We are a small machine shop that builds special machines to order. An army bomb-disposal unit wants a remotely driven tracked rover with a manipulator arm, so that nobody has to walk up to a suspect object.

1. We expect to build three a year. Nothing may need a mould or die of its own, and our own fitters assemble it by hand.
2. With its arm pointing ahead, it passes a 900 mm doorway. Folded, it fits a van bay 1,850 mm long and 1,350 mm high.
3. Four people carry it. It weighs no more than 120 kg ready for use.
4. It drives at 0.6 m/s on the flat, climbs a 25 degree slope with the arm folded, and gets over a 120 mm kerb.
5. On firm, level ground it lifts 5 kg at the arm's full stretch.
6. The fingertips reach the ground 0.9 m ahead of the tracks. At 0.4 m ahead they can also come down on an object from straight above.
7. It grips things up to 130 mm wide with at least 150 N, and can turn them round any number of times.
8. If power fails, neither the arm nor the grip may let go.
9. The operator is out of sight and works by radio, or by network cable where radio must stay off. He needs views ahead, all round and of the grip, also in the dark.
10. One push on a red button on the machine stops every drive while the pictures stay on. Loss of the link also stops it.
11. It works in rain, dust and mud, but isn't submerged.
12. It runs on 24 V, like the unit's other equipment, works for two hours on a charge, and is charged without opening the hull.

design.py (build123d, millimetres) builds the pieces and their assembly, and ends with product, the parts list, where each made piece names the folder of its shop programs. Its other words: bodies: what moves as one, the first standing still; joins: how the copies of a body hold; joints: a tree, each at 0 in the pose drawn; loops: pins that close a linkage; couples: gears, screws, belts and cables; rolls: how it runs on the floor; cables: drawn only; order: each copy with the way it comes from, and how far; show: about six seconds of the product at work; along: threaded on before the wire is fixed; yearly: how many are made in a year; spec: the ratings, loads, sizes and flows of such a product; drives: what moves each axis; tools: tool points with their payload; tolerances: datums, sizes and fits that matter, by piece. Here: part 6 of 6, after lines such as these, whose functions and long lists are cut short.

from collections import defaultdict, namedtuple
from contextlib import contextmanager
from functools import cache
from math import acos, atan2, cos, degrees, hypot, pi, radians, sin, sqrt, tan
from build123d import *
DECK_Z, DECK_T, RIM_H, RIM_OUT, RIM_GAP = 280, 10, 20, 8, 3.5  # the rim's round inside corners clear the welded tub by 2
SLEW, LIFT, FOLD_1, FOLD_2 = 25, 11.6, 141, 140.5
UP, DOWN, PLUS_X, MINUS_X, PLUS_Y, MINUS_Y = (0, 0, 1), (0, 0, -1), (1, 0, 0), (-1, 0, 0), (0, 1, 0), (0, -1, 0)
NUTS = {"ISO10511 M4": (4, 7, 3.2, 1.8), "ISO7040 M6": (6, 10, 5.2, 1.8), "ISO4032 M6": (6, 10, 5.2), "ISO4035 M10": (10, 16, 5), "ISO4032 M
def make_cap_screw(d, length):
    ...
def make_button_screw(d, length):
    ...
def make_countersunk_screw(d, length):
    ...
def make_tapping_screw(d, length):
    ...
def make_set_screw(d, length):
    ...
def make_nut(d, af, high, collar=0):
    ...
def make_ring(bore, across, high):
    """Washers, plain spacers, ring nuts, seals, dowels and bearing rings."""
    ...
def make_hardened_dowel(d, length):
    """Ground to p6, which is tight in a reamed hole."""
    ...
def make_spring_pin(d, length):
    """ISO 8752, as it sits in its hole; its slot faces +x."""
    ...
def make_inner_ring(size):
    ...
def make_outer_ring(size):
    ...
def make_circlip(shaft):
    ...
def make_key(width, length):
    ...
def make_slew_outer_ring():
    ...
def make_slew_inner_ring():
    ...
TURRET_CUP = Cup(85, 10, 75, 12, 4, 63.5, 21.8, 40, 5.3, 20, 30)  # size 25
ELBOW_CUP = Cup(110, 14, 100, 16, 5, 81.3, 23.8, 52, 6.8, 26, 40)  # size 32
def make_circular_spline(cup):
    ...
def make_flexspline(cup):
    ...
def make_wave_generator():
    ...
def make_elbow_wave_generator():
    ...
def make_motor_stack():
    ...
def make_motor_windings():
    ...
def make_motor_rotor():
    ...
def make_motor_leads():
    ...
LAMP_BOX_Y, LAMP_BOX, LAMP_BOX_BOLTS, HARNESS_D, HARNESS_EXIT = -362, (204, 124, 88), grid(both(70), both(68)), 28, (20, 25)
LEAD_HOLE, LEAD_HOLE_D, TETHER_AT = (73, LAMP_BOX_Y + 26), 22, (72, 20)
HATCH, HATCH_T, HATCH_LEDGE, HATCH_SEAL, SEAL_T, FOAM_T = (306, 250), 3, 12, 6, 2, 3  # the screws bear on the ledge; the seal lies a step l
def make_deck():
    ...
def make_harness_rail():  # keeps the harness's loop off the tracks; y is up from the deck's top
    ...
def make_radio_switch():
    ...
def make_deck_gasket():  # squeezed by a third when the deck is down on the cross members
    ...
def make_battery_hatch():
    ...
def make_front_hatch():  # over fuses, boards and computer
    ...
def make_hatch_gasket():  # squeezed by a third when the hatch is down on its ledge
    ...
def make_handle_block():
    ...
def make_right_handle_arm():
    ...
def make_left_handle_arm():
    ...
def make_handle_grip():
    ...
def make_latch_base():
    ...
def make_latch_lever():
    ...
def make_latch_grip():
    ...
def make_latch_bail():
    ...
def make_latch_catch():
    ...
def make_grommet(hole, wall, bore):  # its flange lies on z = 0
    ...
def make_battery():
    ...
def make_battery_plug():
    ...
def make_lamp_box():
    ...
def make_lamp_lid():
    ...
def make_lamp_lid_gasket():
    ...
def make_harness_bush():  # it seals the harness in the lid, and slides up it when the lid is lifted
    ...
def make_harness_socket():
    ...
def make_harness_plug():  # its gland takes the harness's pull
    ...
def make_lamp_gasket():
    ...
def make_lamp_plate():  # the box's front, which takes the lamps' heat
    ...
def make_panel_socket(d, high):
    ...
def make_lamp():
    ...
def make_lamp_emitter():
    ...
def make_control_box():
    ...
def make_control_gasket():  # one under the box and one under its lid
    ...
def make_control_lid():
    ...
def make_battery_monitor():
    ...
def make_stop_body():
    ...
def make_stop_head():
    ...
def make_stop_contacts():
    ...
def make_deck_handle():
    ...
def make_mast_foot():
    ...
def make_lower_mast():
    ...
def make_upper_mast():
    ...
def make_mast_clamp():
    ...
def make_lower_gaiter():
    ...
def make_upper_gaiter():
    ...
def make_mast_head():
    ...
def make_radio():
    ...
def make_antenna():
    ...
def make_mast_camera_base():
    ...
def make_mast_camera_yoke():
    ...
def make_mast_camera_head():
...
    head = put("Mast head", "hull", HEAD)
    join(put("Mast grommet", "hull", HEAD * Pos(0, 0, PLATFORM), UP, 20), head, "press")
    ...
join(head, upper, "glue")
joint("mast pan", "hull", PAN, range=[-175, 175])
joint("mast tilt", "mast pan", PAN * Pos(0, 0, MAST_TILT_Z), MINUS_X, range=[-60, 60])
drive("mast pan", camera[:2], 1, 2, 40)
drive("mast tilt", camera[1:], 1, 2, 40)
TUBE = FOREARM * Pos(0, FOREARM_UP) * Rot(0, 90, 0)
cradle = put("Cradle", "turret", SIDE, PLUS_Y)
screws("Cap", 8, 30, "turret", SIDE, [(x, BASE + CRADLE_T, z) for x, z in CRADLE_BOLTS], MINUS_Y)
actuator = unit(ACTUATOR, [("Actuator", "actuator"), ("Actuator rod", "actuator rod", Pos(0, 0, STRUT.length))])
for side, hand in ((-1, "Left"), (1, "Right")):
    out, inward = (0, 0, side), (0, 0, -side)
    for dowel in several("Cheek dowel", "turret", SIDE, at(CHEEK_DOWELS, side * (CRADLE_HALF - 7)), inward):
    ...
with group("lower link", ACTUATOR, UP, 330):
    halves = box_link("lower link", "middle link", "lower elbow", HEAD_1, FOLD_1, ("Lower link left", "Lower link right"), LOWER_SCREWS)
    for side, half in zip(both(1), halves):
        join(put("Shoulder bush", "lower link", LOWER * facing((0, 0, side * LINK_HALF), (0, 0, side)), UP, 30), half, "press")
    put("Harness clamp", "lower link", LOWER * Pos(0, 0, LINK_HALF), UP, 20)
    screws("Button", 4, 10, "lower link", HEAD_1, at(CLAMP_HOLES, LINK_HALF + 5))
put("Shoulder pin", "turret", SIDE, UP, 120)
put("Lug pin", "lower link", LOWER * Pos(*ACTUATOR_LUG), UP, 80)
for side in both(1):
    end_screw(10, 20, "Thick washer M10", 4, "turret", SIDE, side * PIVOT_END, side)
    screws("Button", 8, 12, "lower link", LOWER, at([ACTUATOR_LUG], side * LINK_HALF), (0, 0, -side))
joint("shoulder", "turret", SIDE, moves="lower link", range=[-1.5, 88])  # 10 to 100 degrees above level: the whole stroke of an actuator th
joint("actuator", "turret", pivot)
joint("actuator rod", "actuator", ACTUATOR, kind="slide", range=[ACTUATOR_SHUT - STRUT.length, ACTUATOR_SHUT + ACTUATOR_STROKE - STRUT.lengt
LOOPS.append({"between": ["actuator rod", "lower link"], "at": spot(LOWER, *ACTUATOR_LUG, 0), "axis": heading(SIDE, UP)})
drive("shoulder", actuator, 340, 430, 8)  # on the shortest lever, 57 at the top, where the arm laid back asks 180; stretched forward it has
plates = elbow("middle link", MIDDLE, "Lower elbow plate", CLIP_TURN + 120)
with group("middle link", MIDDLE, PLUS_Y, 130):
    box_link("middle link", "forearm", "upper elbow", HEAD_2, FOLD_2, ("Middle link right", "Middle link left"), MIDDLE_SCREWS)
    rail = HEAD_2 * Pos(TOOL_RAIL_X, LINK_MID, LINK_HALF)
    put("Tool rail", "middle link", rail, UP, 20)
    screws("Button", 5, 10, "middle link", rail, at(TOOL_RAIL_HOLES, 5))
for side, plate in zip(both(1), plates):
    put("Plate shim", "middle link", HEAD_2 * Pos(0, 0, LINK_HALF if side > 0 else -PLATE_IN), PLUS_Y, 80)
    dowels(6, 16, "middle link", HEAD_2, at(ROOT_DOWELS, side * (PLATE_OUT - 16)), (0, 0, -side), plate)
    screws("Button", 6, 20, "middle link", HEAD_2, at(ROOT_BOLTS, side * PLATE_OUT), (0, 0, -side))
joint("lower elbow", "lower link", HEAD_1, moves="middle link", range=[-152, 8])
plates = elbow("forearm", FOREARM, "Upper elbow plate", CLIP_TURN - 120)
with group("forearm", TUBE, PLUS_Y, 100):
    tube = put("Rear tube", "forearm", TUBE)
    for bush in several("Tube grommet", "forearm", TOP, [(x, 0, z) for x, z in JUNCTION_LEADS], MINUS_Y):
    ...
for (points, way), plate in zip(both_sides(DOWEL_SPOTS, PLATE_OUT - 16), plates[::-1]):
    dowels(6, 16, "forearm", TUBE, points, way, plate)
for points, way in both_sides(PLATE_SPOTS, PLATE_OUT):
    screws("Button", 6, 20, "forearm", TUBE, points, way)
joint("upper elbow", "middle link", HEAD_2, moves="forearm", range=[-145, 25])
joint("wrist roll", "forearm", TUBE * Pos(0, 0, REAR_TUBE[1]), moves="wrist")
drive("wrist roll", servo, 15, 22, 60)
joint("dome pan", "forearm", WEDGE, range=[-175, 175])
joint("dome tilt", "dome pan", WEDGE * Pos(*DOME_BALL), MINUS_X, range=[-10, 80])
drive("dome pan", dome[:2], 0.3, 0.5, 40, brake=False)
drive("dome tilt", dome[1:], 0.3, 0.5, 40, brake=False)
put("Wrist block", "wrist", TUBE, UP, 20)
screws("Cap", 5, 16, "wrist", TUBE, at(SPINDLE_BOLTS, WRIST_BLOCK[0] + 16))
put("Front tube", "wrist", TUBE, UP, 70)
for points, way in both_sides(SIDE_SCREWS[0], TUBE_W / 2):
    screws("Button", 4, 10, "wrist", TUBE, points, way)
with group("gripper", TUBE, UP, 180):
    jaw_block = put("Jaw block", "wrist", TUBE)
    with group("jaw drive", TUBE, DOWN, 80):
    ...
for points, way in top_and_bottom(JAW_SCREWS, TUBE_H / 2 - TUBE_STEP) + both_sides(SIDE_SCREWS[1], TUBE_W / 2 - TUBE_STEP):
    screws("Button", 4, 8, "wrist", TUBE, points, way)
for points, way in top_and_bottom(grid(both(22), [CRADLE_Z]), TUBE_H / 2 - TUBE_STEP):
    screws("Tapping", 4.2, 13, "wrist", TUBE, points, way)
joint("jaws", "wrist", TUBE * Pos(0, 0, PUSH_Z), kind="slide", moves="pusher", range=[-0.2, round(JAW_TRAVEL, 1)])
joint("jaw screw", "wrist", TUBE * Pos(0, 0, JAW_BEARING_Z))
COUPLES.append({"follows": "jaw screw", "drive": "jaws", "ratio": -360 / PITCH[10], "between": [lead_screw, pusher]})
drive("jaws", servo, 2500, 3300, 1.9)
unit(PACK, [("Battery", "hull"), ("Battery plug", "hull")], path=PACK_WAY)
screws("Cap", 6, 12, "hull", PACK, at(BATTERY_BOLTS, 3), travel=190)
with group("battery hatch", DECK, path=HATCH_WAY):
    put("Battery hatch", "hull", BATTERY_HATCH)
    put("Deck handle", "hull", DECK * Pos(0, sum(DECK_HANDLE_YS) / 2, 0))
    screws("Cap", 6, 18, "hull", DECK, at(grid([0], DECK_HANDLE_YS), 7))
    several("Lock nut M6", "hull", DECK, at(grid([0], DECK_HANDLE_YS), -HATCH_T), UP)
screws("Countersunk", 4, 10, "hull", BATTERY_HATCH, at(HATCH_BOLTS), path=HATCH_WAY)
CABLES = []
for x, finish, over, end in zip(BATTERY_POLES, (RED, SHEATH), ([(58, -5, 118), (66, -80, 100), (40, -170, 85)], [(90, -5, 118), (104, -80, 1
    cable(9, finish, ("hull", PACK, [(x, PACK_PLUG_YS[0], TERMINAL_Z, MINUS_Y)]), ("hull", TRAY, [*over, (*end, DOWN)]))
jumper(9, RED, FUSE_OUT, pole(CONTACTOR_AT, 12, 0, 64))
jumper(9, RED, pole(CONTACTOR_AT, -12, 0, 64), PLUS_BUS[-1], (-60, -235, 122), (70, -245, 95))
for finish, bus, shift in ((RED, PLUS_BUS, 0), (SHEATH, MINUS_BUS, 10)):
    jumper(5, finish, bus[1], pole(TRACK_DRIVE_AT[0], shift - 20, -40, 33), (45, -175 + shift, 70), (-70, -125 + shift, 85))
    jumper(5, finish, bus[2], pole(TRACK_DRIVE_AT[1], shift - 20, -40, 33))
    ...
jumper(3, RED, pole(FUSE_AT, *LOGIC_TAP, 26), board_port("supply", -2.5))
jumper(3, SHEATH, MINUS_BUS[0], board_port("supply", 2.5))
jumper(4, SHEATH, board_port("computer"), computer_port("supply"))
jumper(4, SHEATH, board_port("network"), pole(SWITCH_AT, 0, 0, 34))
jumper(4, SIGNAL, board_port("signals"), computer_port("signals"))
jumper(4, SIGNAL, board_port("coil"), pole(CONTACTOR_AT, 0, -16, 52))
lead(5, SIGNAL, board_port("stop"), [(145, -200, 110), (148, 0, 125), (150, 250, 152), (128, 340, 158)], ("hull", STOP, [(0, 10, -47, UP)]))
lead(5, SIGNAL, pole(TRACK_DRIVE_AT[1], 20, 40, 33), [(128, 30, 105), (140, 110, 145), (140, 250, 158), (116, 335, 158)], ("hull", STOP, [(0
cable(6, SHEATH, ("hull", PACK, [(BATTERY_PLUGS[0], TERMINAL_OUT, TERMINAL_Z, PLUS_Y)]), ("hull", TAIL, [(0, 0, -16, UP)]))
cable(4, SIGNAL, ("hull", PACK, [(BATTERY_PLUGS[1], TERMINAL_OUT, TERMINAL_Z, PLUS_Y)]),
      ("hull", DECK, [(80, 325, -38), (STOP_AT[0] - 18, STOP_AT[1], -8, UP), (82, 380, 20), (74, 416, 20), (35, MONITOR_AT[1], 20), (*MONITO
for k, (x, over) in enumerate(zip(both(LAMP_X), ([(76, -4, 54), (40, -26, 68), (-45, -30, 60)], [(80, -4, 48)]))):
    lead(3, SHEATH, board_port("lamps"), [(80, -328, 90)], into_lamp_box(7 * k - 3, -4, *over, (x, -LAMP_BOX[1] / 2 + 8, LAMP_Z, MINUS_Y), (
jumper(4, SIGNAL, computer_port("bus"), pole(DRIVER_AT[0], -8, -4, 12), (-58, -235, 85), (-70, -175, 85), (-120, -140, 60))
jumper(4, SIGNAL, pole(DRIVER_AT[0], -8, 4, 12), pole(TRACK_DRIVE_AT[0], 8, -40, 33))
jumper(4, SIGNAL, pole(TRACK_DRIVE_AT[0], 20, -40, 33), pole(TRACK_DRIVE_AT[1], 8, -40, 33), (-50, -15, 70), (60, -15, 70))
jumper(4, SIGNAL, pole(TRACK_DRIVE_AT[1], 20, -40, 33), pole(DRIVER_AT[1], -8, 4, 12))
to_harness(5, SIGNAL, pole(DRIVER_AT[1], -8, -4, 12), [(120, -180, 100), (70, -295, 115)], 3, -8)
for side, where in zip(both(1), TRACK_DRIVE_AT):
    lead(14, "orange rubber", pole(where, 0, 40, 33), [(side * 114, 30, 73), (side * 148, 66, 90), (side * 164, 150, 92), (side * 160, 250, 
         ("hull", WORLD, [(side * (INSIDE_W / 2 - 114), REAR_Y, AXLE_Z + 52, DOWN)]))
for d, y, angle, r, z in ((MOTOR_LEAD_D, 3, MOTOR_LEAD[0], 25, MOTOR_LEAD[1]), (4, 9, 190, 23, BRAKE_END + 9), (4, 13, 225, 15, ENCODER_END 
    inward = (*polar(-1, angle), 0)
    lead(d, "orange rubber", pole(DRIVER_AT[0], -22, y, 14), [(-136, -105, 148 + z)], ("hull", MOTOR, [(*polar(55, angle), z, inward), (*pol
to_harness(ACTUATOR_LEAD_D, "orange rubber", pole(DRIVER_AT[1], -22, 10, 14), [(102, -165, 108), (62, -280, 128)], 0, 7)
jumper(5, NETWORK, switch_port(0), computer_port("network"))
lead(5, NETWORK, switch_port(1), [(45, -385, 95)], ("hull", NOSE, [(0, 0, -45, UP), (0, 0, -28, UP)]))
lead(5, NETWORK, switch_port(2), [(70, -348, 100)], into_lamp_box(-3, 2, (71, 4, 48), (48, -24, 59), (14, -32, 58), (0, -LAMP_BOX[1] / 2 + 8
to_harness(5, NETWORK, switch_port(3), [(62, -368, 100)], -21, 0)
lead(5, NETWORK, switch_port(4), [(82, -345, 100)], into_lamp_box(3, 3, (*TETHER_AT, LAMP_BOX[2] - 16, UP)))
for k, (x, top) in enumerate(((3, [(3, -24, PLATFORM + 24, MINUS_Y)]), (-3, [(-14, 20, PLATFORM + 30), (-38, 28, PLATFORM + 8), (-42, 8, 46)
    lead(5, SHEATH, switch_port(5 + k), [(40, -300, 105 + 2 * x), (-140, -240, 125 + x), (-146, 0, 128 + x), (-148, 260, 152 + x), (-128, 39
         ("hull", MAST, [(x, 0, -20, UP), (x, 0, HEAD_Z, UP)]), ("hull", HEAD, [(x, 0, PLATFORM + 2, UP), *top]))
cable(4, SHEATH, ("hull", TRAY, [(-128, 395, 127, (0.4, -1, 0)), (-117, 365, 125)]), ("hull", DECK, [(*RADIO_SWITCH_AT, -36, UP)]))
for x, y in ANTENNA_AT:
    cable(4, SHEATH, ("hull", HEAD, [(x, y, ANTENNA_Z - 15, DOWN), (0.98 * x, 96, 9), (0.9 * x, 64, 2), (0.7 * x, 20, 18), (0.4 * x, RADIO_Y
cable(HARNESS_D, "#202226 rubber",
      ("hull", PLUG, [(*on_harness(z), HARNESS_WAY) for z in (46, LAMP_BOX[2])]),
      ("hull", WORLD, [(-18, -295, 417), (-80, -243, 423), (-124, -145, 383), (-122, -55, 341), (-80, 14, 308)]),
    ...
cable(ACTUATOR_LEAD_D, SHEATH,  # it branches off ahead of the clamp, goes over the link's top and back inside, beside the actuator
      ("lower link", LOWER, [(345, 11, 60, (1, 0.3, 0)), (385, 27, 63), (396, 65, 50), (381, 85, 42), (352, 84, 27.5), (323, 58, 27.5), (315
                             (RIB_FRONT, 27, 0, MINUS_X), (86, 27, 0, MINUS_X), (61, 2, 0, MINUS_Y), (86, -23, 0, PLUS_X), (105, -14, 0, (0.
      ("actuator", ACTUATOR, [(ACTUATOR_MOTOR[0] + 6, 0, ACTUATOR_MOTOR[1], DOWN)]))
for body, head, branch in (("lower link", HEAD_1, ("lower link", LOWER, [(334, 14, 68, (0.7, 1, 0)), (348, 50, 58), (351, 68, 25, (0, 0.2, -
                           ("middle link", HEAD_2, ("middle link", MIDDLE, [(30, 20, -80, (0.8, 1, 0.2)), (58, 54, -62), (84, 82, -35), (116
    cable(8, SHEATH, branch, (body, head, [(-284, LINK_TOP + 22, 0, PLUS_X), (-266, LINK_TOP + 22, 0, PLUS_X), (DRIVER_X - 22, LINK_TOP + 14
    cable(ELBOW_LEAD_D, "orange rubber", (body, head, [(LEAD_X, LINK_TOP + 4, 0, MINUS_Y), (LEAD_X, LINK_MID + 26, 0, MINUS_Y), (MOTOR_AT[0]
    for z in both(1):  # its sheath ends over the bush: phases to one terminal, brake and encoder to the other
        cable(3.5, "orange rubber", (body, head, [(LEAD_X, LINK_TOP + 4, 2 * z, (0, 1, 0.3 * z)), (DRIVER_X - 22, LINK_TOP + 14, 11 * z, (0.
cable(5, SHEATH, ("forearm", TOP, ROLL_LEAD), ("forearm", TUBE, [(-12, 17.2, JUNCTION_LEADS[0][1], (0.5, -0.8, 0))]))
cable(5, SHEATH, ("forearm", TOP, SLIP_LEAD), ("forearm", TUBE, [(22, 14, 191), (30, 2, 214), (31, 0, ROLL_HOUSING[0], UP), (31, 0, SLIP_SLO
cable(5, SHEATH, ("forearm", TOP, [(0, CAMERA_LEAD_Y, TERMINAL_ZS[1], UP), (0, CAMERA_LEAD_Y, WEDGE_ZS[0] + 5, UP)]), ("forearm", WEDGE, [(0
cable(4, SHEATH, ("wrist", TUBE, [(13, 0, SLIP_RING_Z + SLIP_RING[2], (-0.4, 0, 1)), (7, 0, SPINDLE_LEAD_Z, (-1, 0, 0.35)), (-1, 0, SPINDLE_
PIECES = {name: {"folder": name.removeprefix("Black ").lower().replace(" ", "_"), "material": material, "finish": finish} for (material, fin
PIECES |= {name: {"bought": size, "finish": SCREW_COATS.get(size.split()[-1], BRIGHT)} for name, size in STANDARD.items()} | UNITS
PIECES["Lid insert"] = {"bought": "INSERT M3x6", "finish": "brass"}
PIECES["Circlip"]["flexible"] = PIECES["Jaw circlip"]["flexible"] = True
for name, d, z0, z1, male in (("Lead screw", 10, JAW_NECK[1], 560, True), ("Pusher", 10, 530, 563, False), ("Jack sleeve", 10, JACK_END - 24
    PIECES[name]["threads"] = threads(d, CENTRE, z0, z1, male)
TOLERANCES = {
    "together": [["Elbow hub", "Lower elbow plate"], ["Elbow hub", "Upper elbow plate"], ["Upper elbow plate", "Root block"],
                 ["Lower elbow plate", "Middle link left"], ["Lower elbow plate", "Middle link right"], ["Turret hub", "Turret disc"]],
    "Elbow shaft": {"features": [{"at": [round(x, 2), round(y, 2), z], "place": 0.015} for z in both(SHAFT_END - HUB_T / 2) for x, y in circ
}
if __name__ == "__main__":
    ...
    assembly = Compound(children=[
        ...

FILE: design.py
        *[where * make_deck_gasket() for where in AT["Deck gasket"]],  # Deck gasket
        *[where * make_handle_block() for where in AT["Handle block"]],  # Handle block
        *[where * make_left_handle_arm() for where in AT["Left handle arm"]],  # Left handle arm
        *[where * make_cap_screw(4, 50) for where in AT["Cap screw M4x50"]],  # Cap screw M4x50
        *[where * make_right_handle_arm() for where in AT["Right handle arm"]],  # Right handle arm
        *[where * make_handle_grip() for where in AT["Handle grip"]],  # Handle grip
        *[where * make_button_screw(8, 20) for where in AT["Button screw M8x20"]],  # Button screw M8x20
        *[where * make_deck() for where in AT["Deck"]],  # Deck
        *[where * make_grommet(18, DECK_T, 12) for where in AT["Mast grommet"]],  # Mast grommet
        *[where * make_radio_switch() for where in AT["Radio switch"]],  # Radio switch
        *[where * make_ring(22, 29, 5) for where in AT["Radio switch nut"]],  # Radio switch nut
        *[where * make_harness_rail() for where in AT["Harness rail"]],  # Harness rail
        *[where * make_turret_housing() for where in AT["Turret housing"]],  # Turret housing
        *[where * make_cap_screw(6, 16) for where in AT["Cap screw M6x16"]],  # Cap screw M6x16
        *[where * make_slew_outer_ring() for where in AT["Slew bearing outer ring"]],  # Slew bearing outer ring
        *[where * make_slew_inner_ring() for where in AT["Slew bearing inner ring"]],  # Slew bearing inner ring
        *[where * make_cap_screw(5, 20) for where in AT["Cap screw M5x20"]],  # Cap screw M5x20
        *[where * make_turret_hub() for where in AT["Turret hub"]],  # Turret hub
        *[where * make_v_ring() for where in AT["V-ring"]],  # V-ring
        *[where * make_turret_disc() for where in AT["Turret disc"]],  # Turret disc
        *[where * make_flexspline(TURRET_CUP) for where in AT["Flexspline"]],  # Flexspline
        *[where * make_spring_pin(4, 12) for where in AT["Spring pin 4x12"]],  # Spring pin 4x12
        *[where * make_cup_washer() for where in AT["Cup washer"]],  # Cup washer
        *[where * make_cap_screw(4, 16) for where in AT["Cap screw M4x16 12.9"]],  # Cap screw M4x16 12.9
        *[where * make_circular_spline(TURRET_CUP) for where in AT["Circular spline"]],  # Circular spline
        *[where * make_motor_housing() for where in AT["Motor housing"]],  # Motor housing
        *[where * make_outer_ring("6001") for where in AT["Bearing 6001 outer ring"]],  # Bearing 6001 outer ring
        *[where * make_inner_ring("6001") for where in AT["Bearing 6001 inner ring"]],  # Bearing 6001 inner ring
        *[where * make_motor_stack() for where in AT["Turret stator"]],  # Turret stator
        *[where * make_motor_windings() for where in AT["Turret windings"]],  # Turret windings
        *[where * make_motor_leads() for where in AT["Turret motor leads"]],  # Turret motor leads
        *[where * make_rotor_shaft() for where in AT["Rotor shaft"]],  # Rotor shaft
        *[where * make_motor_rotor() for where in AT["Turret rotor"]],  # Turret rotor
        *[where * make_motor_cover() for where in AT["Motor cover"]],  # Motor cover
        *[where * make_cap_screw(4, 16) for where in AT["Cap screw M4x16"]],  # Cap screw M4x16
        *[where * make_brake() for where in AT["Brake"]],  # Brake
        *[where * make_brake_disc() for where in AT["Brake disc"]],  # Brake disc
        *[where * make_cap_screw(3, 35) for where in AT["Cap screw M3x35"]],  # Cap screw M3x35
        *[where * make_encoder() for where in AT["Encoder"]],  # Encoder
        *[where * make_encoder_hub() for where in AT["Encoder hub"]],  # Encoder hub
        *[where * make_cap_screw(3, 18) for where in AT["Cap screw M3x18"]],  # Cap screw M3x18
        *[where * make_key(4, 12) for where in AT["Key 4x12"]],  # Key 4x12
        *[where * make_wave_generator() for where in AT["Wave generator"]],  # Wave generator
        *[where * make_ring(4.3, 12, 1) for where in AT["Large washer M4"]],  # Large washer M4
        *[where * make_button_screw(4, 10) for where in AT["Button screw M4x10"]],  # Button screw M4x10
        *[where * make_cap_screw(4, 25) for where in AT["Cap screw M4x25"]],  # Cap screw M4x25
        *[where * make_button_screw(6, 20) for where in AT["Button screw M6x20"]],  # Button screw M6x20
        *[where * make_latch_catch() for where in AT["Latch catch"]],  # Latch catch
        *[where * make_button_screw(3, 8) for where in AT["Button screw M3x8"]],  # Button screw M3x8
        *[where * make_latch_base() for where in AT["Latch base"]],  # Latch base
        *[where * make_latch_lever() for where in AT["Latch lever"]],  # Latch lever
        *[where * make_latch_grip() for where in AT["Latch grip"]],  # Latch grip
        *[where * make_latch_bail() for where in AT["Latch bail"]],  # Latch bail
        *[where * make_hatch_gasket() for where in AT["Hatch gasket"]],  # Hatch gasket
        *[where * make_lamp_box() for where in AT["Lamp box"]],  # Lamp box
        *[where * make_lamp_plate() for where in AT["Lamp plate"]],  # Lamp plate
        *[where * make_lamp_lid_gasket() for where in AT["Lamp lid gasket"]],  # Lamp lid gasket
        *[where * make_lamp_lid() for where in AT["Lamp lid"]],  # Lamp lid
        *[where * make_lamp() for where in AT["Lamp"]],  # Lamp
        *[where * make_lamp_emitter() for where in AT["Lamp emitter"]],  # Lamp emitter
        *[where * make_tapping_screw(2.9, 13) for where in AT["Tapping screw 2.9x13"]],  # Tapping screw 2.9x13
        *[where * make_harness_socket() for where in AT["Harness socket"]],  # Harness socket
        *[where * make_harness_plug() for where in AT["Harness plug"]],  # Harness plug
        *[where * make_harness_bush() for where in AT["Harness bush"]],  # Harness bush
        *[where * make_panel_socket(20, 12) for where in AT["Tether socket"]],  # Tether socket
        *[where * make_ring(20, 27, 5) for where in AT["Tether socket nut"]],  # Tether socket nut
        *[where * make_lamp_gasket() for where in AT["Lamp gasket"]],  # Lamp gasket
        *[where * make_front_hatch() for where in AT["Front hatch"]],  # Front hatch
        *[where * make_grommet(LEAD_HOLE_D, HATCH_T, 17) for where in AT["Hatch grommet"]],  # Hatch grommet
        *[where * make_button_screw(4, 16) for where in AT["Button screw M4x16"]],  # Button screw M4x16
        *[where * make_nut(*NUTS["ISO10511 M4"]) for where in AT["Lock nut M4"]],  # Lock nut M4
        *[where * make_countersunk_screw(4, 10) for where in AT["Countersunk screw M4x10"]],  # Countersunk screw M4x10
        *[where * make_control_box() for where in AT["Control box"]],  # Control box
        *[where * make_control_gasket() for where in AT["Control gasket"]],  # Control gasket
        *[where * make_control_lid() for where in AT["Control lid"]],  # Control lid
        *[where * make_stop_body() for where in AT["Stop button"]],  # Stop button
        *[where * make_stop_head() for where in AT["Stop button head"]],  # Stop button head
        *[where * make_ring(22, 29, 6) for where in AT["Stop button nut"]],  # Stop button nut
        *[where * make_stop_contacts() for where in AT["Stop button contacts"]],  # Stop button contacts
        *[where * make_battery_monitor() for where in AT["Battery monitor"]],  # Battery monitor
        *[where * make_cap_screw(4, 55) for where in AT["Cap screw M4x55"]],  # Cap screw M4x55
        *[where * make_mast_foot() for where in AT["Mast foot"]],  # Mast foot
        *[where * make_lower_mast() for where in AT["Lower mast"]],  # Lower mast
        *[where * make_lower_gaiter() for where in AT["Lower gaiter"]],  # Lower gaiter
        *[where * make_mast_clamp() for where in AT["Mast clamp"]],  # Mast clamp
        *[where * make_upper_mast() for where in AT["Upper mast"]],  # Upper mast
        *[where * make_ring(4.3, 9, 0.8) for where in AT["Washer M4"]],  # Washer M4
        *[where * make_upper_gaiter() for where in AT["Upper gaiter"]],  # Upper gaiter
        *[where * make_mast_head() for where in AT["Mast head"]],  # Mast head
        *[where * make_radio() for where in AT["Radio"]],  # Radio
        *[where * make_mast_camera_base() for where in AT["Mast camera base"]],  # Mast camera base
        *[where * make_mast_camera_yoke() for where in AT["Mast camera yoke"]],  # Mast camera yoke
        *[where * make_mast_camera_head() for where in AT["Mast camera head"]],  # Mast camera head
        *[where * make_antenna() for where in AT["Antenna"]],  # Antenna
        *[where * make_ring(6.4, 18, 1.6) for where in AT["Large washer M6"]],  # Large washer M6
        *[where * make_nut(*NUTS["ISO4032 M6"]) for where in AT["Nut M6"]],  # Nut M6
        *[where * make_cradle() for where in AT["Cradle"]],  # Cradle
        *[where * make_cap_screw(8, 30) for where in AT["Cap screw M8x30"]],  # Cap screw M8x30
        *[where * make_actuator() for where in AT["Actuator"]],  # Actuator
        *[where * make_actuator_rod() for where in AT["Actuator rod"]],  # Actuator rod
        *[where * make_ring(0, 6, 26) for where in AT["Cheek dowel"]],  # Cheek dowel
        *[where * make_left_cradle_plate() for where in AT["Left cradle plate"]],  # Left cradle plate
        *[where * make_ring(TRUNNION_D, *TRUNNION_BUSH) for where in AT["Trunnion bush"]],  # Trunnion bush
        *[where * make_button_screw(4, 20) for where in AT["Button screw M4x20"]],  # Button screw M4x20
        *[where * make_left_cheek() for where in AT["Left cheek"]],  # Left cheek
        *[where * make_pivot_boss() for where in AT["Pivot boss"]],  # Pivot boss
        *[where * make_button_screw(6, 35) for where in AT["Button screw M6x35"]],  # Button screw M6x35
        *[where * make_right_cradle_plate() for where in AT["Right cradle plate"]],  # Right cradle plate
        *[where * make_right_cheek() for where in AT["Right cheek"]],  # Right cheek
        *[where * make_lower_link_left() for where in AT["Lower link left"]],  # Lower link left
        *[where * make_outer_ring("16005") for where in AT["Bearing 16005 outer ring"]],  # Bearing 16005 outer ring
        *[where * make_inner_ring("16005") for where in AT["Bearing 16005 inner ring"]],  # Bearing 16005 inner ring
        *[where * make_outer_ring("6805") for where in AT["Bearing 6805 outer ring"]],  # Bearing 6805 outer ring
        *[where * make_inner_ring("6805") for where in AT["Bearing 6805 inner ring"]],  # Bearing 6805 inner ring
        *[where * make_ring(0, 4, 16) for where in AT["Dowel"]],  # Dowel
        *[where * make_hardened_dowel(4, 10) for where in AT["Hardened dowel 4x10"]],  # Hardened dowel 4x10
        *[where * make_elbow_servo() for where in AT["Elbow servo"]],  # Elbow servo
        *[where * make_elbow_servo_shaft() for where in AT["Elbow servo shaft"]],  # Elbow servo shaft
        *[where * make_key(3, 8) for where in AT["Key 3x8"]],  # Key 3x8
        *[where * make_motor_plate() for where in AT["Motor plate"]],  # Motor plate
        *[where * make_motor_gear() for where in AT["Motor gear"]],  # Motor gear
        *[where * make_cap_screw(4, 12) for where in AT["Cap screw M4x12"]],  # Cap screw M4x12
        *[where * make_elbow_shaft() for where in AT["Elbow shaft"]],  # Elbow shaft
        *[where * make_flexspline(ELBOW_CUP) for where in AT["Elbow flexspline"]],  # Elbow flexspline
        *[where * make_spring_pin(5, 12) for where in AT["Spring pin 5x12"]],  # Spring pin 5x12
        *[where * make_hardened_dowel(5, 12) for where in AT["Hardened dowel 5x12"]],  # Hardened dowel 5x12
        *[where * make_cup_clamp() for where in AT["Cup clamp"]],  # Cup clamp
        *[where * make_cap_screw(5, 16) for where in AT["Cap screw M5x16 12.9"]],  # Cap screw M5x16 12.9
        *[where * make_circular_spline(ELBOW_CUP) for where in AT["Elbow circular spline"]],  # Elbow circular spline
        *[where * make_elbow_wave_generator() for where in AT["Elbow wave generator"]],  # Elbow wave generator
        *[where * make_wave_gear() for where in AT["Wave gear"]],  # Wave gear
        *[where * make_countersunk_screw(3, 12) for where in AT["Countersunk screw M3x12"]],  # Countersunk screw M3x12
        *[where * make_elbow_spacer() for where in AT["Elbow spacer"]],  # Elbow spacer
        *[where * make_cap_screw(5, 25) for where in AT["Cap screw M5x25 12.9"]],  # Cap screw M5x25 12.9
        *[where * make_lead_bush() for where in AT["Lead bush"]],  # Lead bush
        *[where * make_lower_link_right() for where in AT["Lower link right"]],  # Lower link right
        *[where * make_vent_plug() for where in AT["Vent plug"]],  # Vent plug
        *[where * make_cap_screw(4, 40) for where in AT["Cap screw M4x40"]],  # Cap screw M4x40
        *[where * make_cap_screw(3, 10) for where in AT["Cap screw M3x10"]],  # Cap screw M3x10
        *[where * make_driver_cover() for where in AT["Driver cover"]],  # Driver cover
        *[where * make_cover_gasket() for where in AT["Cover gasket"]],  # Cover gasket
        *[where * make_grommet(13, 9, 8.2) for where in AT["Cover grommet"]],  # Cover grommet
        *[where * make_button_screw(4, 12) for where in AT["Button screw M4x12"]],  # Button screw M4x12
        *[where * make_shoulder_bush() for where in AT["Shoulder bush"]],  # Shoulder bush
        *[where * make_grommet(9, TUBE_WALL, 5) for where in AT["Tube grommet"]],  # Tube grommet
        *[where * make_harness_clamp() for where in AT["Harness clamp"]],  # Harness clamp
        *[where * make_shoulder_pin() for where in AT["Shoulder pin"]],  # Shoulder pin
        *[where * make_lug_pin() for where in AT["Lug pin"]],  # Lug pin
        *[where * make_ring(10.5, 28, 4) for where in AT["Thick washer M10"]],  # Thick washer M10
        *[where * make_button_screw(8, 12) for where in AT["Button screw M8x12"]],  # Button screw M8x12
        *[where * make_lower_elbow_plate() for where in AT["Lower elbow plate"]],  # Lower elbow plate
        *[where * make_elbow_hub() for where in AT["Elbow hub"]],  # Elbow hub
        *[where * make_hub_clip() for where in AT["Hub clip"]],  # Hub clip
        *[where * make_ring(6.2, 8, 4) for where in AT["Clip sleeve"]],  # Clip sleeve
        *[where * make_middle_link_right() for where in AT["Middle link right"]],  # Middle link right
        *[where * make_middle_link_left() for where in AT["Middle link left"]],  # Middle link left
        *[where * make_tool_rail() for where in AT["Tool rail"]],  # Tool rail
        *[where * make_button_screw(5, 10) for where in AT["Button screw M5x10"]],  # Button screw M5x10
        *[where * make_plate_shim() for where in AT["Plate shim"]],  # Plate shim
        *[where * make_hardened_dowel(6, 16) for where in AT["Hardened dowel 6x16"]],  # Hardened dowel 6x16
        *[where * make_upper_elbow_plate() for where in AT["Upper elbow plate"]],  # Upper elbow plate
        *[where * make_rear_tube() for where in AT["Rear tube"]],  # Rear tube
        *[where * make_roll_housing() for where in AT["Roll housing"]],  # Roll housing
        *[where * make_spindle() for where in AT["Spindle"]],  # Spindle
        *[where * make_outer_ring("6204") for where in AT["Bearing 6204 outer ring"]],  # Bearing 6204 outer ring
        *[where * make_inner_ring("6204") for where in AT["Bearing 6204 inner ring"]],  # Bearing 6204 inner ring
        *[where * make_outer_ring("6005") for where in AT["Bearing 6005 outer ring"]],  # Bearing 6005 outer ring
        *[where * make_inner_ring("6005") for where in AT["Bearing 6005 inner ring"]],  # Bearing 6005 inner ring
        *[where * make_circlip(20) for where in AT["Circlip"]],  # Circlip
        *[where * make_ring(28.1, SLIP_RING[1] - 0.1, SLIP_RING[2]) for where in AT["Slip ring"]],  # Slip ring
        *[where * make_ring(SLIP_RING[0] + 0.05, 28, SLIP_RING[2]) for where in AT["Slip ring rotor"]],  # Slip ring rotor
        *[where * make_roll_spacer() for where in AT["Roll spacer"]],  # Roll spacer
        *[where * make_button_screw(6, 12) for where in AT["Button screw M6x12"]],  # Button screw M6x12
        *[where * make_key(5, 22) for where in AT["Key 5x22"]],  # Key 5x22
        *[where * make_roll_servo() for where in AT["Roll servo"]],  # Roll servo
        *[where * make_roll_servo_output() for where in AT["Roll servo output"]],  # Roll servo output
        *[where * make_root_block() for where in AT["Root block"]],  # Root block
        *[where * make_junction_terminal() for where in AT["Junction terminal"]],  # Junction terminal
        *[where * make_junction_box() for where in AT["Junction box"]],  # Junction box
        *[where * make_lid_insert() for where in AT["Lid insert"]],  # Lid insert
        *[where * make_junction_plug() for where in AT["Junction plug"]],  # Junction plug
        *[where * make_ring(HARNESS_D - 0.5, JUNCTION_BUSH[0] + 0.4, JUNCTION_BUSH[1]) for where in AT["Junction bush"]],  # Junction bush
        *[where * make_junction_lid() for where in AT["Junction lid"]],  # Junction lid
        *[where * make_junction_gasket() for where in AT["Junction gasket"]],  # Junction gasket
        *[where * make_camera_wedge() for where in AT["Camera wedge"]],  # Camera wedge
        *[where * make_dome_base() for where in AT["Dome base"]],  # Dome base
        *[where * make_dome_body() for where in AT["Dome body"]],  # Dome body
        *[where * make_dome_ball() for where in AT["Dome ball"]],  # Dome ball
        *[where * make_wrist_block() for where in AT["Wrist block"]],  # Wrist block
        *[where * make_cap_screw(5, 16) for where in AT["Cap screw M5x16"]],  # Cap screw M5x16
        *[where * make_front_tube() for where in AT["Front tube"]],  # Front tube
        *[where * make_jaw_block() for where in AT["Jaw block"]],  # Jaw block
        *[where * make_jaw_servo() for where in AT["Jaw servo"]],  # Jaw servo
        *[where * make_jaw_servo_shaft() for where in AT["Jaw servo shaft"]],  # Jaw servo shaft
        *[where * make_lead_screw() for where in AT["Lead screw"]],  # Lead screw
        *[where * make_set_screw(4, 4) for where in AT["Set screw M4x4"]],  # Set screw M4x4
        *[where * make_jaw_spacer() for where in AT["Jaw spacer"]],  # Jaw spacer
        *[where * make_outer_ring("3001") for where in AT["Bearing 3001 outer ring"]],  # Bearing 3001 outer ring
        *[where * make_inner_ring("3001") for where in AT["Bearing 3001 inner ring"]],  # Bearing 3001 inner ring
        *[where * make_circlip(12) for where in AT["Jaw circlip"]],  # Jaw circlip
        *[where * make_motor_saddle() for where in AT["Motor saddle"]],  # Motor saddle
        *[where * make_pusher() for where in AT["Pusher"]],  # Pusher
        *[where * make_jaw_lever() for where in AT["Jaw lever"]],  # Jaw lever
        *[where * make_jaw_post() for where in AT["Jaw post"]],  # Jaw post
        *[where * make_ring(0, 6, 30) for where in AT["Crank pin"]],  # Crank pin
        *[where * make_pivot_sleeve() for where in AT["Pivot sleeve"]],  # Pivot sleeve
        *[where * make_finger() for where in AT["Finger"]],  # Finger
        *[where * make_jaw_guide() for where in AT["Jaw guide"]],  # Jaw guide
        *[where * make_finger_pin() for where in AT["Finger pin"]],  # Finger pin
        *[where * make_palm() for where in AT["Palm"]],  # Palm
        *[where * make_palm_pin() for where in AT["Palm pin"]],  # Palm pin
        *[where * make_button_screw(4, 8) for where in AT["Button screw M4x8"]],  # Button screw M4x8
        *[where * make_battery() for where in AT["Battery"]],  # Battery
        *[where * make_battery_plug() for where in AT["Battery plug"]],  # Battery plug
        *[where * make_cap_screw(6, 12) for where in AT["Cap screw M6x12"]],  # Cap screw M6x12
        *[where * make_battery_hatch() for where in AT["Battery hatch"]],  # Battery hatch
        *[where * make_deck_handle() for where in AT["Deck handle"]],  # Deck handle
        *[where * make_cap_screw(6, 18) for where in AT["Cap screw M6x18"]],  # Cap screw M6x18
        *[where * make_nut(*NUTS["ISO7040 M6"]) for where in AT["Lock nut M6"]],  # Lock nut M6
    ])

product = {
    "name": "Tracked ordnance-disposal rover with a folding arm",
    "yearly": 3,
    "pieces": PIECES,
    "tolerances": TOLERANCES,
    "bodies": dict(BODIES),
    "joins": JOINS,
    "joints": JOINTS,
    "loops": LOOPS,
    "couples": COUPLES,
    "drives": DRIVES,
    "rolls": {"along": MINUS_Y, "wheels": ROLLING},
    "tools": [{"on": "Jaw block-1", "at": spot(TUBE, 0, 0, FINGER_TIP - 35), "payload_kg": 5}],
    "cables": CABLES,
    "order": STEPS[0],
    "show": [
        {"move": {"roll": 400, "mast pan": 35, "mast tilt": -15}, "seconds": 1.2},
        {"move": {"turret": -SLEW, "shoulder": 35, "lower elbow": -80, "upper elbow": -60, "jaws": 11, "mast pan": 0}, "seconds": 1.3},
        {"move": {"shoulder": 5, "lower elbow": -140, "upper elbow": -70, "dome tilt": 10}, "seconds": 1.2},
        {"move": {"jaws": 3}, "seconds": 0.6},
        {"move": {"turret": 45, "shoulder": 45, "lower elbow": -75, "upper elbow": -40, "wrist roll": 90, "mast pan": 50, "dome pan": 20}, "seconds": 1.7},
    ],
    "spec": {"grams": 90000, "volts": 24},
}
